**Hand-over after the visit: self-driving service robot with a large upright screen**

The customer equips hotels, phone shops and conference halls from a catalogue. They want a robot that tours a mapped floor by itself, shows films and notices, and goes back to its dock. They expect to take 300 a year. It is a mid-priced product: cost matters, but it must look finished.

What they need:
- A 21.5 inch screen, upright. They already stock an open-frame monitor with VESA 100 fixing.
- Staff standing behind the robot can give it orders.
- Walking pace, 1 m/s, and 6 hours on a charge at an average of 85 W.
- It must fit their existing docks: two level contacts, 63 and 82 mm above the floor, pressing with 20 N together and giving 29.2 V, 5 A. It charges overnight with nobody there.
- It turns on the spot inside an 800 mm circle, the width of their doors. At most 1.25 m tall and 65 kg.
- Dry indoor floors, tile or carpet, ramps up to 1:12 and door sills of 10 mm. IP20.
- Anyone can stop it by hand. Staff can also lock it out, with something that idle fingers don't set off. After a stop or a power failure it halts within 0.5 m from full speed.
- It stops short of a stair going down.
- Staff can push a dead robot aside.
- The battery is exchanged on site without taking the body apart.

On our side: we build service machines in small series. There is no budget for hardened tools the size of a body panel, and two fitters assemble each robot with hand tools.

**Design reasoning**

**What the door, the ramp and the sill ask for**

At the 65 kg limit, a 1:12 ramp takes 65 × 9.81 / 12 = 53 N, and rolling drag at 2% adds 13 N. Speeding up at 1.6 m/s² takes another 104 N. The pack must hold 6 × 85 = 510 Wh. I plan for 55 kg, or 540 N.

**Turning about the middle**

Two driven wheels steer by their difference in speed. With the wheels at the back and casters in front, this 640 mm long body would sweep a circle of about 1,000 mm. With the axle in the middle, the farthest bumper corner lies 349 mm out, so the circle is 698 mm. Four casters then stand at the corners, 330 mm apart across and 410 mm along.

**Wheels that follow the floor**

Six fixed wheels don't share a sill. With the front casters on 10 mm, the axle rises by about 5 mm and the drive would hang in the air. Springing the casters would let a tall body rock. So the casters are rigid, and each drive wheel slides 10 mm down and 15 mm up.

Four springs of 0.9 N/mm, pressed 48 mm, give 43 N each. With 9.4 kg of wheels and carriers, the tyres carry about 265 N, half of the weight. A steady climb at 65 kg needs a friction of 66 / 265 = 0.25.

Each carrier runs on two 16 mm shafts. Hard braking pulls 67 N at the floor, 161 mm below the middle of the bushes. In plain 70 mm bushes with a friction of 0.2 that would cost 67 × 161 / 35 × 0.2 = 62 N of the 86 N that two springs give. Ball bushings avoid this.

**Hub motors, and stopping without power**

A geared motor would need its own shaft, bearings and housing. A 140 mm hub servo brings them along with drive and encoder. Ramp and acceleration together need 170 × 0.07 / 2 = 6.0 N m per wheel, against 8.5 rated. 1 m/s is 136 rpm, and the motor reaches 160. Each drive is limited to 12 A: with 5 A for the rest, that stays under the pack's 30 A peak.

The hubs have no holding brake. Either of two stop relays, when it falls, connects them to a 1.5 ohm resistor on the lower deck. At 1 m/s they give 16.4 V behind 0.5 ohm, so they brake with 16.4² / 2 = 135 N. This fades with speed, and the robot stops in 55 / 135 = 0.41 m without counting drag, or 0.42 m on tile with a friction of 0.4. With the mass in the middle and about 320 mm high (estimates), the 146 N of braking and drag take 146 × 320 / 410 = 114 N off the back casters, which carry 122 N. On these guesses they stay down by only 8 N, so this must be worked out again with the weighed mass and the wider stance. A key switch in the back hatch opens the resistor's loop for pushing.

A 40 mm stop button stands open on the top. The staff's stop, released by a key, sits in front behind a red flap.

**Charging through the bumper**

The dock's contacts lie at bumper height, so the strips must share that space. Fixed strips would leave a blind spot in the bumper. I make its middle a block that slides 12 mm. Two springs hold it out with 26 N, over the dock's 20 N. After 4 mm and about 34 N plus friction it breaks a light beam. One guide screw leads in two polymer bushes; the other runs in a slot, so the pair can't bind on its spacing. The rest of the bumper is EPDM with switch strips.

**A skeleton that carries, a skin that covers**

A self-supporting shell would have to come apart for every repair. Instead a 5 mm steel base plate carries wheels and battery, two 3 mm aluminium decks carry the electronics, and four posts of 20 mm slotted profile carry the screen. Brackets are 1.5 mm steel, laser-cut and bent.

The skin has eleven large pieces. Injection tools for side shells 630 mm tall are ruled out, and laid-up glass fibre means finishing 3,300 pieces a year by hand. Vacuum-formed ABS, 3 mm thick and 2.5 mm in the top cover, needs one-sided tools and draft; openings are routed. The lower shells are flame-retardant and, with base plate and upper deck, surround the battery and power board during unattended charging. Plate and deck have openings, and round the deck a gap of (500 − 476) / 2 = 12 mm is left to the skirt. In the base plate, the air slots are 8 mm wide and the lead slots 20 mm, enough for burning drops to fall through. One piece of woven steel mesh with 1.5 mm openings covers the air slots and the open ends of the lead slots. The wheel openings, the space behind the contact block, the deck and the gap round it need mesh too, clear of wheels, leads and hatches. The grommets, with 19 mm bores in the base plate, need flame-retardant skins, slit for the leads; as a fire enclosure this is to be tested.

Small pieces with a simple draw, such as lugs, light bars and the contact block, are moulded. Blocks with slanting holes or curved backs are printed in nylon.

**Screen in front, orders from behind**

The monitor hangs by its VESA holes on a bracket across the tower's rails, behind 3 mm glass, and leans back 2.5 degrees. The top slopes 14 degrees to the back and carries a 10.1 inch touch screen for staff.

**Seeing people and stairs**

The robot travels screen first. A lidar looks out 188 mm above the floor, and two ear cameras look ahead and down. Two drop sensors meet the floor about 540 mm ahead of the front casters. With 50 ms to react, the robot needs 0.36 m on its servos, or 0.47 m on the resistor. Backward it is limited to 0.3 m/s, guarded by cameras, sonars and two more drop sensors; these meet the floor 100 mm behind the casters, and the servos need 0.3 × 0.05 + 0.3² / 3.2 = 0.043 m.

**Battery and leads**

A 25.6 V, 20 Ah pack holds 512 Wh and lies on the base plate. Most leads cross the decks in grommets. Each hub's 7 mm lead hangs in a loop for the wheel's travel, and a 20 mm wide slot in the base plate lets it rise. Small plugs are keyed so that supply and data can't be swapped.

**Building it and opening it**

Mesh, casters, contact block and tray go on the base plate first, then the drive units, bumper, lidar and lower deck with its boards. The stop circuit can be tested here with a bench supply and plug-in test switches, while everything is open. The tower frame follows, and the skirt is lowered over it. Then come front panel, top cover, side shells, display and back panel. The ribs' screws are reached through the open front and back. The battery and hatches come last.

To change the battery, a fitter removes two hatch screws and two retainer screws, unplugs the pack and slides it out.

**Check against the brief**

- Screen and VESA 100: met.
- Orders from behind: met, by the touch screen.
- 1 m/s: met; the motors allow 1.17.
- 6 hours: to be tested when new, missed later. A new pack gives 512 / 85 = 6.0 h on paper, with no reserve, and will fall short as it ages. A 25 Ah pack, aged to 80%, still holds 0.8 × 640 = 512 Wh, again without reserve, and needs more room; the test must settle its size.
- Dock: met under power, 26 N against 20. Switched off: missed, as only about 0.02 × 540 = 11 N of drag keeps the contacts from pushing the robot away; with the wheel brakes named below, that is to be tested. A charge takes 20 / 5 = 4 h, or 25 / 5 = 5 h with the larger battery, plus the tail.
- Circle: met, 698 mm of 800; with the casters farther out, to be checked again. Height: met, 1,102 mm of 1,250, over the stop button.
- Mass: 55 kg estimated, of 65; to be weighed with the brakes and the larger battery.
- Ramp: met for torque, and for grip in a steady climb, 0.25 against 0.4 on tile. Starting uphill at 1.6 m/s² needs a friction of 170 / 265 = 0.64, so on smooth tile it must start more gently.
- Carpet: not shown. Speeding up on the ramp at 1.6 m/s², rated torque leaves 2 × 8.5 / 0.07 − 157 = 86 N for drag, if the tyres grip; what the casters take on carpet is to be measured.
- Sill: the slides have the travel; climbing it with 64 mm casters needs a run-up and is to be tested.
- IP20: missed. The mesh closes the lead slots, but from below the probe still gets in behind the contact block, where 306 − 280 = 26 mm are open, and through the front grommets, whose 19 mm bores hold only thin leads. The gap needs a cover that the sliding block can't touch, and the grommets a slit skin; then to be tested.
- Stop within 0.5 m: met on the level at 55 kg, 0.42 m. At 65 kg, 65 / 135 = 0.48 m leaves hardly any room for slip, so the brakes below must shorten it. Missed down a 1:12 ramp without power: the slope's 45 N less 11 N of drag keeps it creeping at 34 / 135 = 0.25 m/s. Each drive wheel needs a spring-applied brake of at least 53 × 0.07 / 2 = 1.9 N m, with a hand release for pushing, timed so that the robot stops within 0.5 m and the back casters stay down. Room for it beside the full hubs, and its coil's share of the 85 W, are still to be found.
- Stairs: met by distance when driving straight on the level; turning beside an edge, and dark and shiny floors, are to be tested.
- Hand stop, lock-out and battery exchange: met. Pushing: met on the level with the key switch, against about 11 N of drag; the brakes' hand release is to be tested.
- Cost: not costed; parts and fitting hours at 300 a year are to be priced before release.
- Two fitters with hand tools: to be tried. Clinched nuts and standoffs need a press, so the sheet parts must be bought with them in.

Weak spots; I accept only the last:
- The small footprint makes it easy to tip. With the casters swivelled inward, about 540 × 143 / 1,085 = 71 N at the top edge, sideways, is enough, and two casters lift at about half of that. Forward it takes 540 × 183 / 1,085 = 91 N. To bear the usual fifth of the weight, 108 N, the casters must stand farther out both ways and the top must be lower; the layout within 800 mm has to be worked out.
- Without power it creeps down a ramp, so until it has brakes it must park and dock on the level.
- Hit at its far end, the contact block may need about 90 N to trip, an estimate to be tested; if it proves right, the bushes must stand farther apart.
- The many bonded lugs, ribs and tabs save tooling but cost fitting time.

To the buyer: the model that follows doesn't have the brakes, the steadier stance, the rest of the mesh and covers, or the larger battery yet. We won't release it before all four are in and tested.

design.py (build123d, millimetres) builds the pieces and their assembly, and ends with product, the parts list, where each made piece names the folder of its shop programs. Its other words: bodies: what moves as one, the first standing still; joins: how the copies of a body hold; joints: a tree, each at 0 in the pose drawn; holds_by: the pair that keeps a setting, or hand, or load; stops: copies that meet at the end of a range; rolls: how it runs on the floor; springs: their two ends; cables: drawn only; order: each copy with the way it comes from, and how far; show: about six seconds of the product at work; along: threaded on before the wire is fixed; yearly: how many are made in a year; spec: the ratings, loads, sizes and flows of such a product; drives: what moves each axis. Part 1 of 4:

FILE: design.py
"""Indoor service robot: a screen tower on two sprung hub wheels and four casters."""

import math
from functools import cache

from build123d import *


# ---------------------------------------------------------------- skin
WALL = 3
SEAM = 0.8
GLUE = 0.2
MOULD_WALL, PANE, DRAFT = 2.5, 2, 1
INSIDE_R, ROOT_R = MOULD_WALL / 2, 0.6  # inside corners of the mouldings: between walls, and at the roots of small bosses
PANE_GAP, PANE_LAP, PANE_DRAFT = 0.5, 5, 0.6  # round a pane in its opening, and its flange behind the shell
# Rows: height, half width, depth to the front and to the back, then the fullness (across, along) of the front and of the back.
SKIN = [
    (70, 276, 318, 318, 2, 4.8, 2, 4.8),
    (101, 274, 315, 315, 2, 4.7, 2, 4.7),
    (125, 271, 310, 310, 2, 4.3, 2, 4.3),
    (172, 265, 292, 292, 2, 3.4, 2, 3.4),
    (230, 260, 270, 270, 2, 2.65, 2, 2.65),
    (290, 256, 258, 258, 2, 2.15, 2, 2.15),
    (330, 254, 254, 254, 2, 2, 2, 2),
    (350, 253, 253, 253, 2, 2, 2, 2),
    (470, 247, 247, 247, 2, 2, 2, 2),
    (480, 246.5, 246, 246.5, 2, 2, 2, 2),
    (535, 242, 234, 241, 2.1, 2.1, 2.05, 2.05),
    (600, 236, 226, 236, 2.2, 2.2, 2.15, 2.15),
    (750, 227, 218, 230, 2.65, 2.65, 2.5, 2.5),
    (900, 225, 214, 230, 4, 4, 3, 3),
    (1100, 225, 213, 234, 5.3, 5.3, 3.3, 3.3),
]
SKIRT_LOFT = (70, 415)
TOWER_LOFT = (425, 1100)
SKIRT_Z, BAND_Z, TOWER_Z = 101, 384, 442  # the skirt's hem and the two waist seams
PANEL_X = 152  # the tower's upright seams
FRONT_PANEL_TOP = 536

# The top is level over the screen, and falls away behind it.
ROOF_Z, ROOF_KNEE_Y, ROOF_SLOPE, ROOF_R = 1074, -100, 14, 150
ROOF_OUTLINE = (226, 217, 233, 5.5, 5.5, 3.2, 3.2)
RIM_H, RIM_DRAFT, RIM_R, COVER_WALL, COVER_LOW = 11, 4, 5, 2.5, 980
TOUCH_Y, TOUCH_BODY, TOUCH_GLASS = 70, (236, 156, 20), (256, 176, 2)  # 10.1 inch touch screen
TOP_STOP_Y, STOP_SEAT, STOP_HEAD, SERVICE_STOP_HEAD = -50, 22.5, 40, 30  # the emergency stop stands open on the top's slope

# Screen frame: x across, y up its face, z out of it; the origin is the middle of the window.
SCREEN_W, SCREEN_H, SCREEN_R, SCREEN_TILT = 268, 477, 3, 2.5
SCREEN_Y, SCREEN_Z = -238, 560  # the window's lower edge
FRAME_W, FRAME_CHIN, FRAME_R, FRAME_EDGE, FRAME_DRAFT, FRAME_DEPTH = 308, 28, 20, 5, 10, 85
FRAME_GAP = SEAM
TAPE_T, GLASS_T = 1, 3
LCD = (292, 496, 11)
LCD_BACK = (230, 360, 22)
VESA = 100
FRAME_BOSS_X, FRAME_BOSS = 112, (24, 11)

HATCH_TOP, HATCH_HALF, HATCH_R = 350, (154, 184), 36
LIDAR_Z, LIDAR_WINDOW = 188, (292, 34, 5.5)
KEY_Z, KEY_HOLE = 129, 19
KEY_NUT, KEY_NUT_SAG, STOP_NUT = (23, 3), 0.45, (27, 5)  # across flats, thickness
RELEASE_Z, RELEASE_SAG, RELEASE_NUT_SAG = 160, 0.25, 0.35  # the key switch in the back hatch that frees the wheels for pushing
HATCH_SCREW_ANGLE, HATCH_SCREW_Z = 30, 111  # from the front
DOCK_Z, DOCK_OVAL, DOCK_HOLE = 367, (56, 26), (42, 15)

# The lower waist seam rises in a hump to each grey oval.
OVAL_ANGLE, OVAL_Z, OVAL = 3.5, 396, (112, 34)
HUMP_FOOT, HUMP_TOP, HUMP_R = 114, 78, 40
RANGE_LENS, RANGE_LENS_X, RANGE_FACE = 9, 6.5, 7  # the range sensor's emitter and receiver, each behind its own opening

LIGHT_Z, LIGHT_H, LIGHT_R, LIGHT_Y = 760, 30, 5.5, (-175, 130)
LIGHT_PROUD = 0.5
LIGHT_STRIP, LIGHT_STRIP_T, LIGHT_STRIP_END = (265, 10, 2), 2, 118  # it faces outward, 7 behind the opal pane
TROUGH_FLOOR, TROUGH_WALL, TROUGH_LEDGE, TROUGH_REBATE, TROUGH_LEAD_D = 11, 3, 1.4, 1.2, 9  # its floor lies so deep under the skin
TROUGH_RELIEF = (20, 0.7)  # length and width of the gap at the light bar's gate

EAR_X, EAR_Y, EAR_Z, EAR_R = 269, -25, 941, 46  # outer face, and the centre of its round end
EAR_TOP, EAR_SHOULDER, EAR_EDGE, EAR_ROOT = 1003, 45, 4, 7
EAR_WINDOW_X, EAR_WINDOW_Z, EAR_WINDOW, EAR_LOOK = 250, 940, (26, 74, 7), 25
EAR_SCREWS = [(-8, 957), (2, 925)]  # y, z
EAR_CABLE, EAR_CABLE_D = (-21, 952), 12
EAR_CAMERA_SIZE, EAR_CAMERA_PITCH = 18, 28
EAR_GATE, EAR_GATE_D, EAR_GATE_DEPTH = (0, 19), 2.5, 14  # the pip on the window's inner face that takes the gate, above the camera's view

FLAP_Y, FLAP_CROWN, FLAP_TOP, FLAP_HALF, FLAP_WALL = -258, 400, 516, (45, 30), 2
FLAP_TAB = (14, 6)
POCKET_Z, POCKET_HALF = 397, (56, 47)
PIVOT_Y, PIVOT_Z, PIVOT_D, PIVOT_L, PIVOT_X = -252, 435.5, 3, 24, 10  # two pins
FLAP_LUG_X, FLAP_LUG_W, FLAP_LUG_D, FLAP_OPEN = 20, 6, 7, 95
FRICTION_CORD, FRICTION_GAP, FLAP_PLAY = 2, 1.5, 0.3  # an O-ring is squeezed beside each lug
POCKET_DIMPLE_Z = 420
STOP_Z, STOP_HOLE, STOP_Y, STOP_SCREW_X = 478, 44, -224, 31  # the service stop behind the flap, which a key releases

TRAY_Z, TRAY_TOP, TRAY_OUTLINE, TRAY_DRAFT = 42, 97, (263, 304, 304, 2, 4.7, 2, 4.7), 3
TRAY_WINDOW, TRAY_HOLE, TRAY_RELIEF = (460, 510, 135), 5, 8
BUMPER_OUTLINE = (286, 320, 320, 2.1, 5, 2, 4.7)
BUMPER_PROFILE = [(66, 6), (70, 2.5), (76, 0.4), (82, 0), (89, 1), (95, 3.5), (100, 8)]  # height, set back
BUMPER_PARTING, EDGE_LOW = 82, 68
APRON_X, APRON_PROFILE = (176, 232, 270), [(46, 8), (67, 6.5)]  # under each front corner: its step, and where it starts and ends to rise; height, set back
BUMPER_HOOK, BUMPER_HOOK_Y = 4, -288  # each end hooks round the edge of the tray's notch
CONTACT_HALF, CONTACT_Y, CONTACT_CROWN = 92, -317, 600
CONTACT_GAP = 3  # to the bumper's ends and the hatch; tray, guide, hooks and block stray by 1.7 together
CONTACT_WALL, CONTACT_TRAVEL, TERMINAL_WINDOW = 3, 12, (20, 10, 2)  # the block floats, as the middle of the bumper
EDGE_GROOVE, EDGE_TOP, EDGE_REACH, EDGE_LEAD_ANGLE, EDGE_LEAD_Z, EDGE_LEAD_D = (4, 8), 90, (-70, 88), 22, 55, 8  # switch strips, from the contacts to the middle of the back
STRIP_THREAD = (8.5, 10)  # thread, drilled depth
STRIP_PLAY, STRIP_CHAMFER = 0.3, 1  # its back clears the round corners of its pocket
STRIP_L, STRIP_H, STRIP_Z, STRIP_PROUD, STRIP_BACK_Y, STRIP_SCREW_X, STRIP_RIB = 148, 12, (63, 82), 6, -309, 40, 3.8
CONTACT_BACK_Y = STRIP_BACK_Y + CONTACT_WALL

# The contact block's slide
PIN_X, PIN_Z, PIN_D, PIN_L, PIN_PLAY = 54, sum(STRIP_Z) / 2, 8, 100, 0.1
PIN_LEAD_IN, PIN_SLOT, PIN_FREE, PIN_LUG_D = 11, (10, 8.6), 10.5, 18
PIN_BUSH_D, PIN_BUSH_PRESS = 10, 0.05  # on its two bushes the block slides even when it is hit at its far end
PIN_BOSS_D, PIN_BOSS_L, PIN_INSERT_D, PIN_INSERT_L = 13, 14, 7, 8
PIN_Y = CONTACT_BACK_Y + PIN_BOSS_L
CONTACT_SPRING_D, CONTACT_SPRING_WIRE, CONTACT_SPRING_COILS, CONTACT_SPRING_FREE, CONTACT_SPRING_L = 11.5, 1, 8, 38, 26  # both hold 26 N, over the dock's contact force
CONTACT_GUIDE_T, CONTACT_BARREL_D, CONTACT_POCKET_D, CONTACT_BEARING_L = 4, 20, 15, 12
CONTACT_SCREWS_X, CONTACT_SCREWS_Y = 32, (-260, -199)
VANE_X, VANE_T, VANE_Z, VANE_GAP = 22, 2.4, (66, 74), 4  # so far the block moves before its vane breaks the switch's beam
CONTACT_SWITCH_Y, CONTACT_SWITCH_PITCH = -274, 22

# Windows and vents of the back
CAMERA_Z, CAMERA_PITCH, CAMERA_HOLE = (600, 956), 20, (132, 48)
CAMERA_PANE, CAMERA_PANE_R = (150, 62, 1.5), (285, 1050)
SPEAKER_Z, FAN_Z, VENT_X = 735, 825, 40
VENT, VENT_PITCH, VENT_COUNT = (56, 5), 11, 5
SONAR_ANGLE, SONAR_Z, SONAR_HOLE = 16, 415, 20
COUNTERSINK = 9.2
PANEL_SCREWS = [(32.5, 457), (32, 940)]  # degrees from the back, height

# ---------------------------------------------------------------- chassis
BASE, BASE_Z, BASE_T = (490, 560, 140), 89, 5
BASE_TOP = BASE_Z + BASE_T
DECK_D, DECK_T, LOWER_DECK_Z, UPPER_DECK_Z = 476, 3, 250, 352
LOWER_DECK_TOP, UPPER_DECK_TOP = LOWER_DECK_Z + DECK_T, UPPER_DECK_Z + DECK_T
SHEET, BEND_R = 1.5, 1.5
CLEAR = {3: 3.4, 4: 4.5, 5: 5.5, 6: 6.6}
PITCH = {3: 0.5, 4: 0.7, 5: 0.8, 6: 1}
CLINCH_HOLE = {3: 4.2, 4: 5.4}
DRIVER_HOLE = 10


def quad(x, y, at=(0, 0)):
    """The four corners of a pattern."""
    return [(at[0] + i * x, at[1] + j * y) for i in (1, -1) for j in (-1, 1)]


def pair(x, y):
    """Right, then left."""
    return [(x, y), (-x, y)]


POST_D, POST_THREAD = 20, (16, 20)
LOWER_POSTS, UPPER_POSTS = quad(190, 115), quad(150, 150)
TRAY_SCREWS = quad(237, 110)
BASE_GROMMET, DECK_GROMMET = 25, 40
MOTOR_WAYS, FRONT_WAYS = pair(60, 45), pair(45, -130)
LOWER_WAYS, UPPER_WAYS = pair(55, 5), pair(150, 55)
AIR_SLOTS, AIR_SLOT = [(0, y) for y in range(-90, 1, 18)], (110, 8)
MESH, MESH_T, MESH_Y = (234, 128, 4), 1, -39  # between the guide blocks, over the air slots and the open ends of the lead slots
MESH_SCREWS = [at for y in (-95, -18, 18) for at in pair(109, y)]

# ---------------------------------------------------------------- drive wheels and their slides
TRACK, TYRE_D, TYRE_W, RIM_D = 400, 140, 46, 118
AXLE_Z = TYRE_D / 2
SHAFT_D, SHAFT_FLATS, SHAFT_BORE, SHAFT_END = 17, 12, 7.5, 66
HUB_BEARING, HUB_BEARING_Z = (17, 35, 10), 10  # 6003
HUB_POLES, HUB_TEETH, HUB_GAP_D = 20, 18, 104
DROOP, BUMP = 10, 15
LEAD_RELIEF = (60, 20)  # a slot in the base plate over each shaft's end: the hub's lead rises into it at full bump
GUIDE_X, GUIDE_Y, GUIDE_D, GUIDE_PLAY = 153, 50, 16, 0.04
CARRIER_W, CARRIER_L, CARRIER_H, TONGUE_L, CARRIER_FILLET = 34, 134, 53, 50, 6.5
CLAMP_GAP, CLAMP_T, CLAMP_Y, CLAMP_THREAD = 0.5, 10, 17, (19, 23)
BLOCK_T, BLOCK_L, BLOCK_BACK, BLOCK_SEAT, BLOCK_WEB, BLOCK_NOTCH = 15, 136, 35, 5, 3.5, (3, 6.5)
BLOCK_SCREW_X, BLOCK_THREAD = -27, 5
BUSH_D, BUSH_L, BUSH_PLAY, BUSH_FLOOR, BUSH_FLOOR_HOLE = 28, 70, 0.03, 3, 17  # LM16LUU: on balls the slide stays free under the tyre's pull
STOP_RING, BUMP_STOP_D, STOP_BORE = (26, 4), 28, 15.4  # both are stretched on to the shaft
SPRING_D, SPRING_WIRE, SPRING_COILS, SPRING_FREE = 33, 2, 6, 107
CARRIER_Z = BASE_TOP + BLOCK_T + STOP_RING[1] + DROOP
SPRING_Z = CARRIER_Z + CARRIER_H
BUSH_Z = CARRIER_Z + BUSH_FLOOR
BUMP_STOP_Z = BUSH_Z + BUSH_L + BUMP
BUMP_STOP_L = LOWER_DECK_Z - BLOCK_T - BUMP_STOP_Z
SPRING_L = LOWER_DECK_Z - BLOCK_T - SPRING_Z
GUIDE_Z = BASE_TOP + BLOCK_T - BLOCK_SEAT
GUIDE_L = LOWER_DECK_Z - BLOCK_T + BLOCK_SEAT - GUIDE_Z
GUIDE_THREAD = 16
GUIDE_BLOCK_SCREWS = quad(GUIDE_X + BLOCK_SCREW_X, GUIDE_Y)

CASTERS = quad(165, 205)  # as far out as they can swivel inside the tray
CASTER_D, CASTER_W, CASTER_WEB, CASTER_TRAIL = 64, 46, 13, 22
CASTER_PLATE, CASTER_PLATE_T, CASTER_PITCH = (72, 72, 8), 3, 58
CASTER_SCREWS = [screw for at in CASTERS for screw in quad(CASTER_PITCH / 2, CASTER_PITCH / 2, at)]

# ---------------------------------------------------------------- battery and sensors
BATTERY, BATTERY_Y = (244.4, 122.4, 140), 140
STRAP_W, STRAP_Y, STRAP_SCREW_X, PAD_T, PAD_SQUEEZE = 30, 114, 138, 4, 1
BATTERY_PLAY, RETAINER, RETAINER_SCREW, RETAINER_SLOT = 0.5, (180, 50, 28), (60, 41), 8
RETAINER_Y = BATTERY_Y + BATTERY[1] / 2 + BATTERY_PLAY
LIDAR_Y, LIDAR_SIZE, LIDAR_H, LIDAR_EYE = -240, 60, 86, 62.5  # close behind its window, it scans 169 degrees ahead
LIDAR_FOOT_Z = LIDAR_Z - LIDAR_EYE
LIDAR_SCREWS, LIDAR_BRACKET_X, LIDAR_BRACKET_Y, LIDAR_BRACKET_L = [(-22, 20), (22, 20), (0, -5)], 52, -224, 56
# The front drop sensors look through the ends of the lidar's window, from behind its scan; the slanted pane throws their glare aside.
# They meet the floor 540 ahead of the casters, outside all tracks. From 1 m/s, with 50 ms to react, the servos stop the robot in 365, and the relays in 400.
FRONT_DROP_AT, FRONT_DROP_Z, FRONT_DROP_HEADING, FRONT_DROP_DIP = (114, -234), 204, -76, 22
FRONT_DROP_LEAN = (FRONT_DROP_Z - BASE_TOP) * math.tan(math.radians(FRONT_DROP_DIP))
# The back ones look out under the tray, 24 degrees clear of its hem, and meet the floor 100 or more behind the casters. It reverses at 0.3 m/s, and stops in 45.
DROP_AT, DROP_Z, DROP_HEADING, DROP_DIP, DROP_PITCH = (100, 257), 50, 48, 28, 32
DROP_BRACKET_W, DROP_BRACKET_FOOT, DROP_BRACKET_SCREWS = 44, 22, [(-14, 9), (-14, -9)]
DOCK_SENSOR_Y, DOCK_PITCH = -226, 44
RANGE_R, RANGE_PITCH = 236, 36

# ---------------------------------------------------------------- boards
BOARD_T, STANDOFF_L = 1.6, 15
POWER_BOARD, POWER_AT = (230, 130, 3), (0, -135)
POWER_HOLES = quad(108, 58) + [(0, -58), (0, 58), (109, 34.5), (-109, -4)]
FUSE_AT, FUSE_PEG = (-77, 46), 2.4
POWER_PLUGS = {"battery": (-99, 36), "right drive": (100, 44), "left drive": (100, 25), "right bus": (109, 7), "left bus": (100, 7), "charge": (-101, 6), "key": (-108, -16),
               "stop": (108, -10), "service stop": (108, -27), "display": (-88, -55), "left fan": (-73, -56), "right fan": (-61, -56), "media": (-34, -55), "computer": (16, -55),
               "link": (70, -56), "brake": (87, 7)}
CONTROL_BOARD, CONTROL_AT = (130, 90, 3), (-68, 135)
CONTROL_HOLES = quad(59, 39)
CONTROL_PLUGS = {"left range": (-46, 38), "left sonar": (-31, 38), "left light": (-16, 38), "dock": (0, 38), "right light": (16, 38), "right sonar": (31, 38), "right range": (46, 38),
                 "left bumper": (-47, -38), "front left drop": (-34, -38), "battery": (-20, -38), "link": (4, -38), "front right drop": (30, -38), "right bumper": (45, -38),
                 "back left drop": (-58, 12), "contacts": (-58, -10), "back right drop": (58, 12), "computer": (58, -10)}
LINK_PINS = ("+5V", "GND", "+5V", "GND", "BRAKE_LEVEL", "BYPASS", "ENABLE_A", "ENABLE_B", "READY_A", "READY_B", "MIDDLE_LEVEL", "DRIVES_LEVEL", "DOCKED", "LEVEL", "CANH", "CANL")
BRAKE_OHMS = 1.5  # the hubs give 16.4 V at 1 m/s, behind 0.5 ohm together: 135 N of braking
BRAKE_PINS, BRAKE_PIN_HOLE = [(POWER_PLUGS["brake"][0], POWER_PLUGS["brake"][1] + y) for y in (2.5, -2.5)], 1.8  # XT30: plus, minus
RESISTOR, RESISTOR_AT, RESISTOR_HOLES, RESISTOR_FOOT, RESISTOR_TAG = (47.5, 98, 24), (196, 0), quad(18.5, 29), 3.5, 12  # the lower deck is its heat sink
COMPUTER, COMPUTER_AT, COMPUTER_HOLES = (120, 110, 45), (72, 112), quad(30, 60)
MEDIA_BOARD, MEDIA_AT, MEDIA_HOLES = (146, 100, 3), (0, -10), quad(68, 45)

# ---------------------------------------------------------------- tower frame and what holds the shells
PROFILE, PROFILE_SLOT, PROFILE_LIP, PROFILE_CORE, PROFILE_BORE = 20, 6, 1.8, 7.8, 4.2
TOWER_X, TOWER_Y, TOWER_TOP = 190, 90, 980
CROSS_RAIL_Z, SIDE_RAIL_Z = (600, 970), (457, 865)
RAIL_THREAD, RAIL_WASHER = 19, (15, 5.3, 1.2)  # the washer bridges the slot's lips
BRACKET_HALF, BRACKET_FACE, BRACKET_SCREW_X, BRACKET_FLANGE = 85, 200, 98, 24
SERVICE_Y, SERVICE_Z, CAMERA_TAB, CAMERA_AT, CAMERA_SCREW_X = 205, 780, (100, 76), 58, 22.5
DEPTH_CAMERA = (90, 25, 25)
SPEAKER, SPEAKER_PITCH, FAN, FAN_PITCH, SERVICE_HOLE = 66, 54, (60, 15), 50, 57
STOP_HALF, STOP_FACE_Z, STOP_FOOT, STOP_FEET = 44, (410, 502), 70, quad(56, 22, (0, -165))
PILLAR_D, PILLAR_TAPER, PILLAR_FLOOR, PILLAR_WEB = 20, 1.5, 3, 1.6  # the foot spans the rail's slot, and bears on 170 mm2: 6 MPa under a screw's 1 kN
PILLAR_BOSS, PILLAR_HOLE, PILLAR_GRIP = 9.6, 3.7, 15  # for 4.8 mm thread-forming screws
RAIL_FACE = TOWER_Y + PROFILE / 2
RIB_T, RIB_X, RIB_HALF, RIB_INSIDE, RIB_R = 12, 158, (168, 190), 206, 4
RIB_ARM_X, RIB_ARM_T, RIB_SCREW_X, RIB_HOLE, RIB_CLEAR = (122, 144), 6, 132, 7, 1  # the wide holes let a shell be set to its seams
RIB_PIN_D, RIB_PIN_L, RIB_PIN_Y, RIB_PIN_PLAY, RIB_PIN_DEPTH = 3, 8, 60, 0.2, 1.3  # dowels; so deep they are let into the shell
T_NUT_L = 12
TOP_BOSS_X, TOP_PAD, TOP_BOSS_HOLE = 150, (40, 40, 8), 6.6
LUG_ANGLES, LUG_R, LUG_W, LUG_T, LUG_TOP, LUG_HOLE, LUG_CORNER = (60, 120, 235, 305), 220, 32, 3, 420, 6, 4.5
LUG_WASHER = (12, 4.3, 1)
SEAM_TAB, SEAM_TAB_AT = (20, 36, 3), [(25, 0.25), (-20, 0.3), (-52, 0.45)]  # on the right: degrees from +x, and the glue at its middle
HATCH_TAB_ANGLE, HATCH_TAB, HATCH_TAB_PLAY = 18, (26, 18, 8), 0.7  # width, on the hatch, behind the skirt
BLOCK_REACH, SHELL_BLOCK, BLOCK_FOOT, BLOCK_WING = 31, (24, 14, 26), 5, 38
PANEL_TAB = (44, 20, 4)  # reach from its screw, height, thickness
INSERT_D, INSERT_L = 5, 8  # the insert is drawn at the size of its hole, without the knurl that melts into it

# ---------------------------------------------------------------- skin geometry
LOW = (Align.CENTER, Align.CENTER, Align.MIN)
HIGH = (Align.CENTER, Align.CENTER, Align.MAX)
FAR = 1400


def sin(angle):
    return math.sin(math.radians(angle))


def cos(angle):
    return math.cos(math.radians(angle))


def tan(angle):
    return math.tan(math.radians(angle))


def skin_row(z):
    """The section at height z, on curves through the rows that never overshoot them."""
    last = len(SKIN) - 2
    k = max(i for i in range(last + 1) if SKIN[i][0] <= z or i == 0)
    rate = lambda i: [(v - u) / (SKIN[i + 1][0] - SKIN[i][0]) for u, v in zip(SKIN[i], SKIN[i + 1])]
    slope = lambda i: [2 * p * q / (p + q) if p * q > 0 else 0 for p, q in zip(rate(max(i - 1, 0)), rate(min(i, last)))]
    h = SKIN[k + 1][0] - SKIN[k][0]
    t = (z - SKIN[k][0]) / h
    return [(1 + 2 * t) * (1 - t) ** 2 * a + t * (1 - t) ** 2 * h * p + t * t * (3 - 2 * t) * b + t * t * (t - 1) * h * q
            for a, b, p, q in zip(SKIN[k], SKIN[k + 1], slope(k), slope(k + 1))][1:]


def outline_point(row, angle, inset=0):
    """The point of a rounded-square outline at that angle from +x, set back square to the outline."""
    half, front, back, *fullness = row
    depth, (p, q) = (back, fullness[2:]) if sin(angle) > 0 else (front, fullness[:2])
    r = half
    for _ in range(12):
        u, v = abs(r * cos(angle) / half) ** p, abs(r * sin(angle) / depth) ** q
        r -= r * (u + v - 1) / (p * u + q * v)
    point = Vector(r * cos(angle), r * sin(angle))
    if inset:
        along = (outline_point(row, angle + 0.1) - outline_point(row, angle - 0.1)).normalized()
        point += Vector(-along.Y, along.X) * inset
    return point


def skin_plane(angle, z, depth=0):
    """The plane that touches the skin there, or lies that deep under it: x level, y upward, z outward."""
    at = lambda a, h: outline_point(skin_row(h), a) + Vector(0, 0, h)
    level = (at(angle + 0.1, z) - at(angle - 0.1, z)).normalized()
    out = level.cross(at(angle, z + 0.5) - at(angle, z - 0.5)).normalized()
    return Plane(at(angle, z) - out * depth, x_dir=level, z_dir=out)


def closed_curve(point, z):
    points = [point(90 + 5 * k) for k in range(72)]
    return Wire([Edge.make_spline([Vector(p.X, p.Y, z) for p in points], periodic=True, parameters=list(range(73)))])


def skin_section(z, depth):
    return closed_curve(lambda a: skin_plane(a, 2 * z - skin_plane(a, z, depth).origin.Z, depth).origin, z)


@cache
def skin(span, depth=0):
    """All that lies deeper than depth under the skin, between two heights."""
    count = round((span[1] - span[0]) / 15)
    return Solid.make_loft([skin_section(span[0] + (span[1] - span[0]) * k / count, depth) for k in range(count + 1)])


def upright_skin(z, depth, lip=0):
    """An upright prism of all that lies deeper than depth at height z, and so far above and below it. What is cut from it suits both sides, turned over."""
    def point(angle):
        at = outline_point(skin_row(z), angle)
        inward = outline_point(skin_row(z), angle, 1) - at
        return at + inward * (depth + max((outline_point(skin_row(z + rise), angle) - at).dot(inward) for rise in (-lip, 0, lip)))

    return Solid.extrude(Face(closed_curve(point, z - 60)), (0, 0, 120))


def waist_radius(z, depth=0):
    """From the hatch's top to the flap the skin is a plain cone."""
    return skin_row(BAND_Z)[0] + (z - BAND_Z) * (skin_row(TOWER_Z)[0] - skin_row(BAND_Z)[0]) / (TOWER_Z - BAND_Z) - depth


@cache
def waist(depth=0, z0=HATCH_TOP - 30, z1=TOWER_Z + 40):
    with BuildPart() as cone:
        with Locations(Location((0, 0, z0), (0, 0, 60))):
            Cone(waist_radius(z0, depth), waist_radius(z1, depth), z1 - z0, align=LOW)
    return cone.part


def outline_loft(row, steps):
    """A loft of one outline through (height, set back) steps."""
    return Solid.make_loft([closed_curve(lambda a: outline_point(row, a, inset), z) for z, inset in steps], ruled=len(steps) == 2)


def block(x, y, z):
    """The box between three pairs of limits."""
    return Solid.make_box(x[1] - x[0], y[1] - y[0], z[1] - z[0], Plane((x[0], y[0], z[0])))


def wall_in(region, span, outer=0, inner=WALL):
    """The part of the skin's wall that lies in a region."""
    with BuildPart() as wall:
        add(region)
        add(skin(span, outer), mode=Mode.INTERSECT)
        add(skin(span, inner), mode=Mode.SUBTRACT)
    return wall.part


def facing(angle, distance=0):
    """The upright plane that looks outward at that angle from +x; its y is the height."""
    return Plane((distance * cos(angle), distance * sin(angle), 0), x_dir=(-sin(angle), cos(angle), 0), z_dir=(cos(angle), sin(angle), 0))


FRONT, BACK, RIGHT, LEFT = facing(-90), facing(90), facing(0), facing(180)
OVAL_ANGLES = (OVAL_ANGLE, 180 - OVAL_ANGLE)


def prism(sketch, plane, start=0, end=400):
    return extrude(plane.offset(start) * sketch, amount=end - start, dir=plane.z_dir, mode=Mode.PRIVATE)


def plinth(plane, x, y, low, high, draft=DRAFT):
    """A drafted block on a plane: its top, at high, spans x and y."""
    with BuildPart() as body:
        for z in (low, high):
            more = 2 * abs(high - z) * tan(draft)
            with BuildSketch(plane.offset(z)):
                with Locations((sum(x) / 2, sum(y) / 2)):
                    Rectangle(x[1] - x[0] + more, y[1] - y[0] + more)
        loft()
    return body.part


def taper(plane, at, d, tip, root, draft=DRAFT):
    """A round boss on a plane, d across at the height tip."""
    more = abs(root - tip) * tan(draft)
    return Solid.make_cone(d / 2, d / 2 + more, abs(root - tip), Plane(plane.from_local_coords((*at, tip)), z_dir=plane.z_dir * (root - tip)))


def slot(size, at=(0, 0), grow=0):
    with BuildSketch() as shape:
        with Locations(at):
            SlotOverall(size[0] + 2 * grow, size[1] + 2 * grow)
    return shape.sketch


def rounded(size, at=(0, 0), grow=0):
    with BuildSketch() as shape:
        with Locations(at):
            RectangleRounded(size[0] + 2 * grow, size[1] + 2 * grow, size[2] + grow)
    return shape.sketch


def disc(d, at=(0, 0)):
    with BuildSketch() as shape:
        with Locations(at):
            Circle(d / 2)
    return shape.sketch


def roof_profile(rise=0):
    """All that lies under the rim's lower edge, raised by rise, as seen from the right."""
    knee = (ROOF_KNEE_Y + rise * tan(ROOF_SLOPE / 2), ROOF_Z + rise)
    with BuildSketch() as shape:
        Polygon((-350, 0), (350, 0), (350, knee[1] - (350 - knee[0]) * tan(ROOF_SLOPE)), knee, (-350, knee[1]), align=None)
        fillet(shape.vertices().sort_by_distance((*knee, 0))[0], ROOF_R + rise)
    return shape.sketch


def under_roof(rise=0):
    return prism(roof_profile(rise), RIGHT, -400, 400)


def roof_height(y, rise=0):
    """The height of that profile at y."""
    past, r = max(y - ROOF_KNEE_Y + ROOF_R * tan(ROOF_SLOPE / 2), 0), ROOF_R + rise
    if past < r * sin(ROOF_SLOPE):
        return ROOF_Z - ROOF_R + math.sqrt(r * r - past * past)
    return ROOF_Z + rise / cos(ROOF_SLOPE) - (y - ROOF_KNEE_Y) * tan(ROOF_SLOPE)


def hatch_outline(grow=0):
    flare = (HATCH_HALF[1] - HATCH_HALF[0]) / (HATCH_TOP - SKIRT_Z)
    top, low = HATCH_HALF[0] + grow, HATCH_HALF[1] + grow + 40 * flare
    with BuildSketch() as shape:
        Polygon((-low, SKIRT_Z - 40), (low, SKIRT_Z - 40), (top, HATCH_TOP + grow), (-top, HATCH_TOP + grow), align=None)
        fillet(shape.vertices().group_by(Axis.Y)[-1], HATCH_R + grow)
    return shape.sketch


def hump_outline(rise=0):
    """The hump of the lower waist seam, with what lies under it."""
    points = [(-HUMP_FOOT - 20, BAND_Z), (-HUMP_FOOT, BAND_Z), (-HUMP_TOP, OVAL_Z), (HUMP_TOP, OVAL_Z), (HUMP_FOOT, BAND_Z), (HUMP_FOOT + 20, BAND_Z)]
    with BuildSketch() as shape:
        with Locations((0, rise)):
            Polygon((-HUMP_FOOT - 20, BAND_Z - 20), (HUMP_FOOT + 20, BAND_Z - 20), *points[::-1], align=None)
        fillet([v for v in shape.vertices() if abs(v.X) <= HUMP_FOOT + 1], HUMP_R)
    return shape.sketch


def countersink(plane, d=CLEAR[4], head=COUNTERSINK):
    """The room of an M4 countersunk screw through a shell."""
    with BuildPart() as hole:
        with BuildSketch(Plane.XZ):
            Polygon((0, -WALL - 2), (d / 2, -WALL - 2), (d / 2, (d - head) / 2), (head / 2 + 1, 1), (0, 1), align=None)
        revolve(axis=Axis.Z)
    return plane * hole.part


def blind(d, depth):
    """The room of a drilled hole, from z = 0 up."""
    return turned((0, -2), (d / 2, -2), (d / 2, depth), (0, depth + d / 2 / tan(59)))


HATCH_SCREWS = [skin_plane(-90 + way * HATCH_SCREW_ANGLE, HATCH_SCREW_Z) for way in (1, -1)]
BACK_HATCH_SCREWS = [skin_plane(90 + way * HATCH_SCREW_ANGLE, HATCH_SCREW_Z) for way in (1, -1)]
BACK_SCREWS = [skin_plane(90 + way * angle, z) for angle, z in PANEL_SCREWS for way in (-1, 1)]
KEY_PLANE = skin_plane(-90, KEY_Z)
RELEASE_HOLE, RELEASE_PLANE = skin_plane(-90, RELEASE_Z), skin_plane(90, RELEASE_Z)  # as the back hatch is made, and as it is fitted
SONAR_PLANES = [skin_plane(90 + way * SONAR_ANGLE, SONAR_Z) for way in (-1, 1)]
SCREEN = Plane((0, SCREEN_Y + SCREEN_H / 2 * sin(SCREEN_TILT), SCREEN_Z + SCREEN_H / 2 * cos(SCREEN_TILT)), x_dir=(1, 0, 0), z_dir=(0, -cos(SCREEN_TILT), sin(SCREEN_TILT)))
BLOCK_FEET = [Plane((p.origin.X, p.origin.Y, TRAY_TOP), x_dir=p.x_dir, z_dir=(0, 0, 1)) for p in HATCH_SCREWS + BACK_HATCH_SCREWS]
BLOCK_SCREWS = [tuple(foot.from_local_coords((0, BLOCK_REACH)))[:2] for foot in BLOCK_FEET]
CONTACT_SCREWS = [at for y in CONTACT_SCREWS_Y for at in pair(CONTACT_SCREWS_X, y)]
CONTACT_SWITCH_SCREWS = [(VANE_X + way * CONTACT_SWITCH_PITCH / 2, CONTACT_SWITCH_Y) for way in (1, -1)]
PINS = pair(PIN_X, PIN_Z)
FRONT_DROP_PLACES, DROP_PLACES = [[Location((side * x, y, 0), (0, 0, 90 - side * (90 - heading))) for side in (1, -1)]
                                  for (x, y), heading in ((FRONT_DROP_AT, FRONT_DROP_HEADING), (DROP_AT, DROP_HEADING))]
FRONT_DROP_FACE, DROP_FACE = [Plane((0, 0, z), x_dir=(0, 1, 0), z_dir=(-cos(dip), 0, sin(dip))) for z, dip in ((FRONT_DROP_Z, FRONT_DROP_DIP), (DROP_Z, DROP_DIP))]
TRAY_HOLES = [(TRAY_HOLE, TRAY_SCREWS + BLOCK_SCREWS), (TRAY_RELIEF, quad(*max(CASTER_SCREWS)))]  # the reliefs clear the tips of the casters' outer screws
TOUCH = Plane((0, TOUCH_Y, roof_height(TOUCH_Y, RIM_H)), x_dir=(1, 0, 0), z_dir=(0, sin(ROOF_SLOPE), cos(ROOF_SLOPE)))
TOP_STOP = Plane((0, TOP_STOP_Y, roof_height(TOP_STOP_Y, RIM_H)), x_dir=TOUCH.x_dir, z_dir=TOUCH.z_dir)


def shell_inside(y, z, depth=WALL):
    """x of the right shell's inner face, or of what lies so deep under its outside."""
    angle = 0
    for _ in range(4):
        point = skin_plane(angle, z, depth).origin
        angle += math.degrees((y - point.Y) / point.X)
    return point.X


def rib_pins(z):
    """Where a rib's dowels enter the right shell's inside; each plane looks outward."""
    return [Plane((shell_inside(y, z), y, z), z_dir=(1, 0, 0)) for y in (-RIB_PIN_Y, RIB_PIN_Y)]


# ---------------------------------------------------------------- formed shells
def make_skirt():
    with BuildPart() as under_seam:
        add(block((-400, 400), (-400, 400), (SKIRT_Z, BAND_Z)))
        for angle in OVAL_ANGLES:
            add(prism(hump_outline(), facing(angle), 150, 300))
            add(prism(slot(OVAL, (0, OVAL_Z), GLUE), facing(angle), 150, 300), mode=Mode.SUBTRACT)
        add([prism(hatch_outline(), end, 100, 450) for end in (FRONT, BACK)], mode=Mode.SUBTRACT)
    with BuildPart() as skirt:
        add(wall_in(under_seam.part, SKIRT_LOFT))
        add(prism(slot(DOCK_HOLE, (0, DOCK_Z)), FRONT), mode=Mode.SUBTRACT)
    return skirt.part


@cache
def hatch_blank():
    with BuildPart() as region:
        add(prism(hatch_outline(-SEAM), FRONT, 100))
        split(bisect_by=Plane.XY.offset(SKIRT_Z))
    with BuildPart() as hatch:
        add(wall_in(region.part, SKIRT_LOFT))
        add([countersink(plane) for plane in HATCH_SCREWS], mode=Mode.SUBTRACT)
    return hatch.part


def make_back_hatch():  # opens on battery, computer and control board; it is turned round when fitted
    with BuildPart() as hatch:
        add(hatch_blank())
        add(prism(disc(STOP_SEAT), RELEASE_HOLE, -10, 10), mode=Mode.SUBTRACT)
    return hatch.part


def make_hatch():
    with BuildPart() as hatch:
        add(hatch_blank())
        add([prism(lidar_outline(), FRONT), prism(disc(KEY_HOLE), KEY_PLANE, -10, 10)], mode=Mode.SUBTRACT)
    return hatch.part


def pane_plug(outline, plane, root, grow, draft=PANE_DRAFT):
    """A drafted prism of an opening's outline, grown so much at the distance root."""
    with BuildPart() as plug:
        for reach in (-60, 60):
            with BuildSketch(plane.offset(root + reach)):
                add(outline(grow - reach * tan(draft)))
        loft()
    return plug.part


def pane_hollow(opening, layers):
    return pane_plug(*opening, -PANE_GAP - PANE) & layers[1]


def flanged_pane(opening, layers):
    """It goes in from behind, until its flange lies on the shell. layers: all that lies under its face and its back, and under its flange's."""
    (outline, plane, _), (face, _, seat, rear) = opening, layers
    with BuildPart() as pane:
        add(pane_plug(*opening, -PANE_GAP) & face)
        add(prism(outline(PANE_LAP), plane, 100) & seat)
        add(rear, mode=Mode.SUBTRACT)
        add(pane_hollow(opening, layers), mode=Mode.SUBTRACT)
    return pane.part


def lidar_outline(grow=0):
    return rounded(LIDAR_WINDOW, (0, LIDAR_Z), grow)


def lidar_pane():
    return (lidar_outline, FRONT, 268), [skin(SKIRT_LOFT, depth) for depth in (0, PANE, WALL + GLUE, WALL + GLUE + PANE)]


def make_lidar_window():
    return flanged_pane(*lidar_pane())


def make_waist_band():
    with BuildPart() as band:
        add(waist(0, BAND_Z + SEAM, TOWER_Z))
        add(waist(WALL), mode=Mode.SUBTRACT)
        for angle in OVAL_ANGLES:
            add(prism(hump_outline(SEAM), facing(angle), 150, 300), mode=Mode.SUBTRACT)
            add(prism(slot(OVAL, (0, OVAL_Z), SEAM / 2), facing(angle), 150, 300), mode=Mode.SUBTRACT)
        add([prism(disc(SONAR_HOLE), plane, -10, 10) for plane in SONAR_PLANES], mode=Mode.SUBTRACT)
    return band.part


def light_outline(grow=0):
    return rounded((LIGHT_Y[1] - LIGHT_Y[0], LIGHT_H, LIGHT_R), (sum(LIGHT_Y) / 2, LIGHT_Z), grow)


@cache
def make_right_shell():
    with BuildPart() as region:
        add(under_roof(-SEAM))
        add(block((PANEL_X, 300), (-300, 300), (TOWER_Z + SEAM, FAR)), mode=Mode.INTERSECT)
        add(prism(light_outline(), RIGHT), mode=Mode.SUBTRACT)
    with BuildPart() as shell:
        add(wall_in(region.part, TOWER_LOFT))
        with BuildSketch(RIGHT):
            with Locations(EAR_SCREWS):
                Circle(CLEAR[5] / 2)
            with Locations(EAR_CABLE):
                Circle(EAR_CABLE_D / 2)
        extrude(amount=300, mode=Mode.SUBTRACT)
        with Locations([pin for z in CROSS_RAIL_Z for pin in rib_pins(z)]):  # from inside, with a flat floor
            Cylinder((RIB_PIN_D + RIB_PIN_PLAY) / 2, 2 * RIB_PIN_DEPTH, mode=Mode.SUBTRACT)
    return shell.part


def make_left_shell():
    return mirror(make_right_shell(), Plane.YZ)


def make_front_panel():
    with BuildPart() as panel:
        add(wall_in(block((SEAM - PANEL_X, PANEL_X - SEAM), (-300, -100), (TOWER_Z + SEAM, FRONT_PANEL_TOP)), TOWER_LOFT))
        add(prism(disc(STOP_HOLE, (0, STOP_Z)), FRONT), mode=Mode.SUBTRACT)
    return panel.part


def back_panel_outline():
    """Its top edge follows the rim."""
    edge = []
    for angle in range(50, 131, 5):
        z = ROOF_Z
        for _ in range(3):
            point = outline_point(skin_row(z), angle)
            z = roof_height(point.Y, -SEAM - 0.5)
        edge.append((-point.X, z))
    with BuildSketch() as shape:
        with BuildLine():
            Spline(edge)
            Polyline(edge[-1], (edge[-1][0], TOWER_Z - 40), (edge[0][0], TOWER_Z - 40), edge[0])
        make_face()
    return shape.sketch


def vent_places():
    return [(x, z + (k - (VENT_COUNT - 1) / 2) * VENT_PITCH) for z in (SPEAKER_Z, FAN_Z) for x in (-VENT_X, VENT_X) for k in range(VENT_COUNT)]


def make_back_panel():
    with BuildPart() as region:
        add(prism(back_panel_outline(), BACK, 100, 300))
        add(block((SEAM - PANEL_X, PANEL_X - SEAM), (0, 400), (TOWER_Z + SEAM, FAR)), mode=Mode.INTERSECT)
        with BuildSketch(BACK):
            with Locations(vent_places()):
                SlotOverall(*VENT)
            with Locations([(0, z) for z in CAMERA_Z]):
                SlotOverall(*CAMERA_HOLE)
        extrude(amount=400, mode=Mode.SUBTRACT)
    with BuildPart() as panel:
        add(wall_in(region.part, TOWER_LOFT))
        add([countersink(plane) for plane in BACK_SCREWS], mode=Mode.SUBTRACT)
    return panel.part


def frame_outline(inset=0):
    """The frame's face; it runs on past its open top."""
    return rounded((FRAME_W, 2 * SCREEN_H, FRAME_R), (0, SCREEN_H / 2 - FRAME_CHIN), -inset)


def frame_body(depth=0, deep=FRAME_DEPTH):
    inset = depth * (1 / cos(FRAME_DRAFT) - tan(FRAME_DRAFT))
    with BuildPart() as body:
        with BuildSketch(Plane.XY.offset(-depth)):
            add(frame_outline(inset))
        with BuildSketch(Plane.XY.offset(-depth - deep)):
            add(frame_outline(inset - deep * tan(FRAME_DRAFT)))
        loft()
        fillet(body.edges().group_by(Axis.Z)[-1], FRAME_EDGE - depth)
    return body.part


FRAME_TOP = (ROOF_Z - SEAM - SCREEN.origin.Z) / cos(SCREEN_TILT)


def make_screen_frame():
    with BuildPart() as frame:
        add(frame_body())
        add(frame_body(WALL), mode=Mode.SUBTRACT)
        split(bisect_by=Plane.XZ.offset(-FRAME_TOP))
        add(SCREEN.location.inverse() * skin(TOWER_LOFT, -FRAME_GAP) - block((-120, 120), (0, FAR), (-2 * WALL, WALL)), mode=Mode.SUBTRACT)
        add(prism(rounded((SCREEN_W, SCREEN_H, SCREEN_R)), Plane.XY, -10, 10), mode=Mode.SUBTRACT)
    return frame.part


def cover_body(depth=0):
    """The top cover, solid and run on downward; its wall leans in from the rim's lower edge."""
    low, high = COVER_LOW - depth, ROOF_Z + 2 * RIM_H
    lean = lambda angle, z: depth + (z - roof_height(outline_point(ROOF_OUTLINE, angle).Y)) * tan(RIM_DRAFT)
    with BuildPart() as body:
        add(Solid.make_loft([closed_curve(lambda a: outline_point(ROOF_OUTLINE, a, lean(a, z)), z) for z in (low, high)], ruled=True))
        add(under_roof(RIM_H - depth), mode=Mode.INTERSECT)
        fillet([e for e in body.edges() if e.bounding_box().min.Z > low + 1 and e.geom_type == GeomType.BSPLINE], RIM_R - depth)
    return body.part


def touch_window():
    """Seen from above."""
    return rounded((TOUCH_BODY[0] + 2, TOUCH_BODY[1] * cos(ROOF_SLOPE) + 3, 6), (0, TOUCH_Y))


def make_top_cover():
    with BuildPart() as cover:
        add(cover_body())
        add(cover_body(COVER_WALL), mode=Mode.SUBTRACT)
        add(under_roof(), mode=Mode.SUBTRACT)
        add(prism(touch_window(), Plane.XY, TOWER_Z, FAR), mode=Mode.SUBTRACT)
        add(prism(disc(STOP_SEAT), TOP_STOP, -10, 10), mode=Mode.SUBTRACT)
    return cover.part


@cache
def light_pane():
    lip = LIGHT_H / 2 + PANE_LAP
    layers = ((-LIGHT_PROUD, 0), (PANE - LIGHT_PROUD, 0), (WALL + GLUE / 2, lip), (WALL + GLUE / 2 + PANE, lip))
    return (light_outline, RIGHT, 190), [upright_skin(LIGHT_Z, *layer) for layer in layers]


def make_light_bar():
    return flanged_pane(*light_pane())


def trough_rim(deeper=0):
    """All that lies behind the light trough's rim."""
    return upright_skin(LIGHT_Z, WALL + GLUE + PANE - TROUGH_REBATE + deeper, LIGHT_H / 2 + PANE_LAP)


def trough_tub(grow, depth):
    """The trough's inside or outside, solid and run on outward from a rounded floor at that depth."""
    with BuildPart() as tub:
        add(pane_plug(*light_pane()[0], grow, -PANE_DRAFT))
        add(upright_skin(LIGHT_Z, depth), mode=Mode.SUBTRACT)
        fillet(tub.edges(Select.NEW), INSIDE_R)
    return tub.part


def trough_rooms():
    """The room for the strip, and the rebate that takes the light bar's flange; the rebate stands clear of the gate under the flange's middle."""
    length, gap = TROUGH_RELIEF
    with BuildSketch() as rebate:
        add(light_outline(PANE_LAP + GLUE))
        add(rounded((length, 2 * (PANE_LAP + gap), 1), (sum(LIGHT_Y) / 2, LIGHT_Z - LIGHT_H / 2)))
    return [trough_tub(PANE_LAP - TROUGH_LEDGE, TROUGH_FLOOR), prism(rebate.sketch, RIGHT, 100) - trough_rim(TROUGH_REBATE)]


def make_light_trough():
    """A white reflector, bonded over the light bar's flange. The LED strip sticks on its floor, and the lead leaves by the hole at the strip's end."""
    with BuildPart() as trough:
        add(trough_tub(PANE_LAP - TROUGH_LEDGE + TROUGH_WALL, TROUGH_FLOOR + MOULD_WALL))
        add(trough_rim(), mode=Mode.INTERSECT)
        add(trough_rooms(), mode=Mode.SUBTRACT)
        add(taper(RIGHT, (LIGHT_STRIP_END, LIGHT_Z), TROUGH_LEAD_D, shell_inside(LIGHT_STRIP_END, LIGHT_Z), PANEL_X), mode=Mode.SUBTRACT)
    return trough.part


def tray_inset(z):
    return (z - TRAY_TOP) * tan(TRAY_DRAFT)


EDGE_LEADS = [Plane(outline_point(TRAY_OUTLINE, angle) + Vector(0, 0, EDGE_LEAD_Z), x_dir=(0, 0, 1), z_dir=(way, 0, 0))
              for angle, way in ((-EDGE_LEAD_ANGLE, 1), (180 + EDGE_LEAD_ANGLE, -1))]


def tray_body(depth=0, low=TRAY_Z):
    with BuildPart() as body:
        add(outline_loft(TRAY_OUTLINE, [(low, depth + tray_inset(low)), (TRAY_TOP - depth, depth + tray_inset(TRAY_TOP - depth))]))
        fillet(body.edges().group_by(Axis.Z)[-1], 2 * WALL - depth)
    return body.part


def tray_notch():
    return rounded((2 * (CONTACT_HALF + CONTACT_GAP + BUMPER_HOOK + GLUE), 80, 11), (0, -BASE[1] / 2 - 35))


def make_base_tray():
    with BuildPart() as tray:
        add(tray_body())
        add(tray_body(WALL, TRAY_Z - 5), mode=Mode.SUBTRACT)
        with BuildSketch():
            add(rounded(TRAY_WINDOW))
            add(tray_notch())
            for d, places in TRAY_HOLES:
                with Locations(places):
                    Circle(d / 2)
        extrude(amount=200, mode=Mode.SUBTRACT)
        add([prism(disc(EDGE_LEAD_D), plane, -10, 10) for plane in EDGE_LEADS], mode=Mode.SUBTRACT)
    return tray.part


# ---------------------------------------------------------------- bumper and charging contacts
def edge_band(outer, inner, z0, z1, longer=0):
    """A band round the right half of the tray, between two distances from it."""
    run = lambda away: [outline_point(TRAY_OUTLINE, angle, -away) for angle in range(EDGE_REACH[0] - longer, EDGE_REACH[1] + longer + 1, 2)]
    with BuildPart() as band:
        with BuildSketch(Plane.XY.offset(z0)):
            with BuildLine():
                a, b = Spline([(p.X, p.Y) for p in run(outer)]), Spline([(p.X, p.Y) for p in run(inner)])
                Line(a @ 0, b @ 0)
                Line(a @ 1, b @ 1)
            make_face()
        extrude(amount=z1 - z0)
    return band.part


def bumper_body():
    return outline_loft(BUMPER_OUTLINE, BUMPER_PROFILE)


def bumper_bore():
    """It sits on the tray's wall. Its ends are hooked into the notch first; the rubber between them takes up its own scatter as it is bonded."""
    low, high, end = BUMPER_PROFILE[0][0] - 20, BUMPER_PROFILE[-1][0] + 20, CONTACT_HALF + CONTACT_GAP + BUMPER_HOOK
    return outline_loft(TRAY_OUTLINE, [(z, tray_inset(z) - GLUE) for z in (low, high)]) - block((-end, end), (-400, BUMPER_HOOK_Y), (0, 200))

def bumper_aprons():
    """At each front corner the lower edge steps down, and runs out along the side. The hooks run on down the notch's edges, to the tray's hem."""
    (step, rise, end), ((low, _), (high, _)) = APRON_X, APRON_PROFILE
    with BuildPart() as apron:
        with BuildSketch(FRONT):
            Polygon((step, low + 0.5), (rise, low + 0.5), (end, high), (end, high + 1), (step - 1, high + 1), align=None)
        extrude(amount=400)
        add(outline_loft(BUMPER_OUTLINE, APRON_PROFILE), mode=Mode.INTERSECT)
        add(outline_loft(TRAY_OUTLINE, [(low - 1, -EDGE_GROOVE[1] - 1.5), (high + 2, -EDGE_GROOVE[1] - 1)]), mode=Mode.SUBTRACT)
    cheek = block((CONTACT_HALF + CONTACT_GAP, CONTACT_HALF + CONTACT_GAP + BUMPER_HOOK), (CONTACT_BACK_Y, BUMPER_HOOK_Y), (TRAY_Z, high))
    return [side for body in (apron.part, cheek) for side in (body, body.mirror(Plane.YZ))]


def bumper_grooves():
    """Open downward, for the two switch strips."""
    groove = edge_band(EDGE_GROOVE[1], EDGE_GROOVE[0], BUMPER_PROFILE[0][0] - 10, EDGE_TOP, 1)
    return [groove, groove.mirror(Plane.YZ)]


def bumper_gap():
    return block((-CONTACT_HALF - CONTACT_GAP, CONTACT_HALF + CONTACT_GAP), (-400, -200), (0, 200))


def make_bumper():
    with BuildPart() as bumper:
        add(bumper_body())
        add([bumper_bore(), bumper_gap(), *bumper_grooves()], mode=Mode.SUBTRACT)
        add(bumper_aprons())
    return bumper.part


def crowned(half, y, radius, back):
    """In plan: a bar whose front is an arc through y."""
    end = y + radius - math.sqrt(radius**2 - half**2)
    with BuildSketch() as shape:
        with BuildLine():
            ThreePointArc((-half, end), (0, y), (half, end))
            Polyline((half, end), (half, back), (-half, back), (-half, end))
        make_face()
    return shape.sketch


def strip_outline():
    """In plan; its flat back lies on y = 0."""
    with BuildSketch() as shape:
        add(crowned(STRIP_L / 2, CONTACT_Y - STRIP_PROUD - STRIP_BACK_Y, CONTACT_CROWN, 0))
        fillet(shape.vertices().group_by(Axis.Y)[0], 5)
    return shape.sketch


def make_charging_strip():
    with BuildPart() as strip:
        extrude(strip_outline(), amount=STRIP_H / 2, both=True)
        chamfer(strip.faces().sort_by(Axis.Y)[-1].edges(), STRIP_CHAMFER)
        with Locations(BACK):
            with Locations((-STRIP_SCREW_X, 0), (0, 0), (STRIP_SCREW_X, 0)):  # the middle one takes the terminal
                add(tapped(4, *STRIP_THREAD), mode=Mode.SUBTRACT)
    return strip.part


def contact_body(depth=0):
    low, high = TRAY_Z + depth, SKIRT_Z - CONTACT_GAP - depth
    with BuildPart() as body:
        add(prism(crowned(CONTACT_HALF + 1, CONTACT_Y + depth, CONTACT_CROWN, CONTACT_BACK_Y), Plane.XY, 0, TRAY_TOP + 10))
        add(plinth(FRONT, (depth + 0.2 - CONTACT_HALF, CONTACT_HALF - 0.2 - depth), (low + 0.2, high - 0.2), -CONTACT_BACK_Y, -CONTACT_Y), mode=Mode.INTERSECT)
    return body.part


def strip_pocket(z):
    """From the rib between the strips to the outer edge of the strip at that height."""
    half, way = STRIP_L / 2 + STRIP_PLAY, math.copysign(1, z - PIN_Z)
    span = sorted((PIN_Z + way * STRIP_RIB / 2, z + way * (STRIP_H / 2 + STRIP_PLAY)))
    with BuildPart() as pocket:
        add(plinth(BACK, (-half, half), span, CONTACT_Y - 1, STRIP_BACK_Y))
        fillet(pocket.faces().sort_by(Axis.Y)[-1].edges(), INSIDE_R)
    return pocket.part


def contact_hollow():
    """The block is cored out from behind, round both pockets."""
    half, edge = STRIP_L / 2 + STRIP_PLAY + MOULD_WALL, STRIP_H / 2 + STRIP_PLAY + MOULD_WALL
    with BuildPart() as hollow:
        add(contact_body(MOULD_WALL))
        add(plinth(BACK, (-half, half), (STRIP_Z[0] - edge, STRIP_Z[1] + edge), CONTACT_Y - 1, CONTACT_BACK_Y), mode=Mode.SUBTRACT)
        fillet([e for e in hollow.edges() if abs((e % 0.5).Y) > 0.9], MOULD_WALL)
        fillet(hollow.faces().filter_by(GeomType.CYLINDER).sort_by(SortBy.AREA)[-1].edges(), INSIDE_R)
    return hollow.part


def contact_blank():
    """The insulator of the charging strips. Each terminal reaches its strip through a window, so that no plastic lies in the joint."""
    with BuildPart() as insulator:
        add(contact_body())
        add([contact_hollow(), *map(strip_pocket, STRIP_Z)], mode=Mode.SUBTRACT)
        vane = plinth(BACK, (-VANE_X - VANE_T / 2 + 0.3, -VANE_X + VANE_T / 2 - 0.3), VANE_Z, CONTACT_BACK_Y, CONTACT_SWITCH_Y - VANE_GAP, 0.6)
        add([vane, *[taper(BACK, at, PIN_BOSS_D, PIN_Y, CONTACT_BACK_Y) for at in PINS]])
        fillet([e for e in insulator.edges(Select.LAST) if abs(e.center().Y - CONTACT_BACK_Y) < 0.01], ROOT_R)
        add([taper(BACK, at, 6.2, CONTACT_BACK_Y, PIN_Y) for at in PINS], mode=Mode.SUBTRACT)
        with BuildSketch(BACK.offset(CONTACT_BACK_Y)):
            with Locations([(x, z) for x in (-STRIP_SCREW_X, STRIP_SCREW_X) for z in STRIP_Z]):
                Circle(CLEAR[4] / 2)
            with Locations([(4, z) for z in STRIP_Z]):
                RectangleRounded(*TERMINAL_WINDOW)
        extrude(amount=-CONTACT_WALL, mode=Mode.SUBTRACT)
    return insulator.part


def make_contact_block():
    with BuildPart() as insulator:
        add(contact_blank())
        with Locations([Location((x, PIN_Y, z), (90, 0, 0)) for x, z in PINS]):
            add(blind(PIN_INSERT_D, PIN_INSERT_L), mode=Mode.SUBTRACT)
    return insulator.part


def make_contact_guide():
    """Hangs under the base plate; its front stops the block, and its back the pins' heads.

    The right pin leads, in two bushes whose seats are reamed in line. The left one only keeps the block level: it runs in a slot, and passes its back lug freely.
    """
    left, right = PINS
    front, floor, back, under = CONTACT_BACK_Y + CONTACT_TRAVEL, PIN_Y + CONTACT_SPRING_L, PIN_Y + PIN_L, BASE_Z - CONTACT_GUIDE_T
    edge, half = -BASE[1] / 2, PIN_X + 6
    with BuildPart() as guide:
        with BuildSketch(Plane.XY.offset(under)):
            with Locations((0, (edge + back) / 2)):
                RectangleRounded(2 * half, back - edge, 1)
            with Locations((0, sum(CONTACT_SCREWS_Y) / 2)):
                RectangleRounded(2 * half - 24, CONTACT_SCREWS_Y[1] - CONTACT_SCREWS_Y[0] - 14, 5, mode=Mode.SUBTRACT)
        extrude(amount=CONTACT_GUIDE_T)
        for x, z in PINS:
            for start, end, d in ((front, floor + CONTACT_BEARING_L, CONTACT_BARREL_D), (back - CONTACT_BEARING_L, back, PIN_LUG_D)):
                add([prism(disc(d, (x, z)), BACK, start, end), block((x - 4, x + 4), (max(start, edge), end), (z, under))])
        add([prism(disc(CONTACT_POCKET_D, at), BACK, front, floor) for at in PINS], mode=Mode.SUBTRACT)
        add([prism(slot(PIN_SLOT, left), BACK, floor, floor + CONTACT_BEARING_L), prism(disc(PIN_FREE, left), BACK, back - CONTACT_BEARING_L, back)], mode=Mode.SUBTRACT)
        with Locations(BACK.offset(back).location * Pos(*right)):
            CounterSinkHole(PIN_BUSH_D / 2, PIN_LEAD_IN / 2, back - floor, 90)
        for d, places in ((CLEAR[4], CONTACT_SCREWS), (CLEAR[3], CONTACT_SWITCH_SCREWS)):
            add(bores(Plane.XY.offset(BASE_Z), d, places, CONTACT_GUIDE_T), mode=Mode.SUBTRACT)
    return guide.part


def make_contact_spring():
    return ring(CONTACT_SPRING_D, CONTACT_SPRING_D - 2 * CONTACT_SPRING_WIRE, 0, CONTACT_SPRING_L)


# ---------------------------------------------------------------- ears, windows and the stop flap
def ear_body(depth=0):
    """A tab with a round lower end; its top falls with the roof, and outward."""
    r, side = EAR_R - depth, skin_row(EAR_Z)[0]
    top = Plane((EAR_X, EAR_Y - EAR_R, EAR_TOP), z_dir=(tan(EAR_SHOULDER), tan(ROOF_SLOPE), 1)).offset(-depth)
    with BuildPart() as body:
        with BuildSketch(RIGHT.offset(side - 15)):
            with Locations((EAR_Y, EAR_Z + 100)):
                SlotCenterToCenter(200, 2 * (r + (EAR_X - side + 15) * tan(DRAFT)), rotation=90)
        extrude(amount=EAR_X - depth - side + 15, taper=DRAFT)
        split(bisect_by=top, keep=Keep.BOTTOM)
        fillet([e for e in body.edges() if e.bounding_box().max.X > side and not (e.geom_type == GeomType.LINE and abs(e.center().Z - EAR_Z) < 1)], EAR_EDGE - depth)
    return body.part
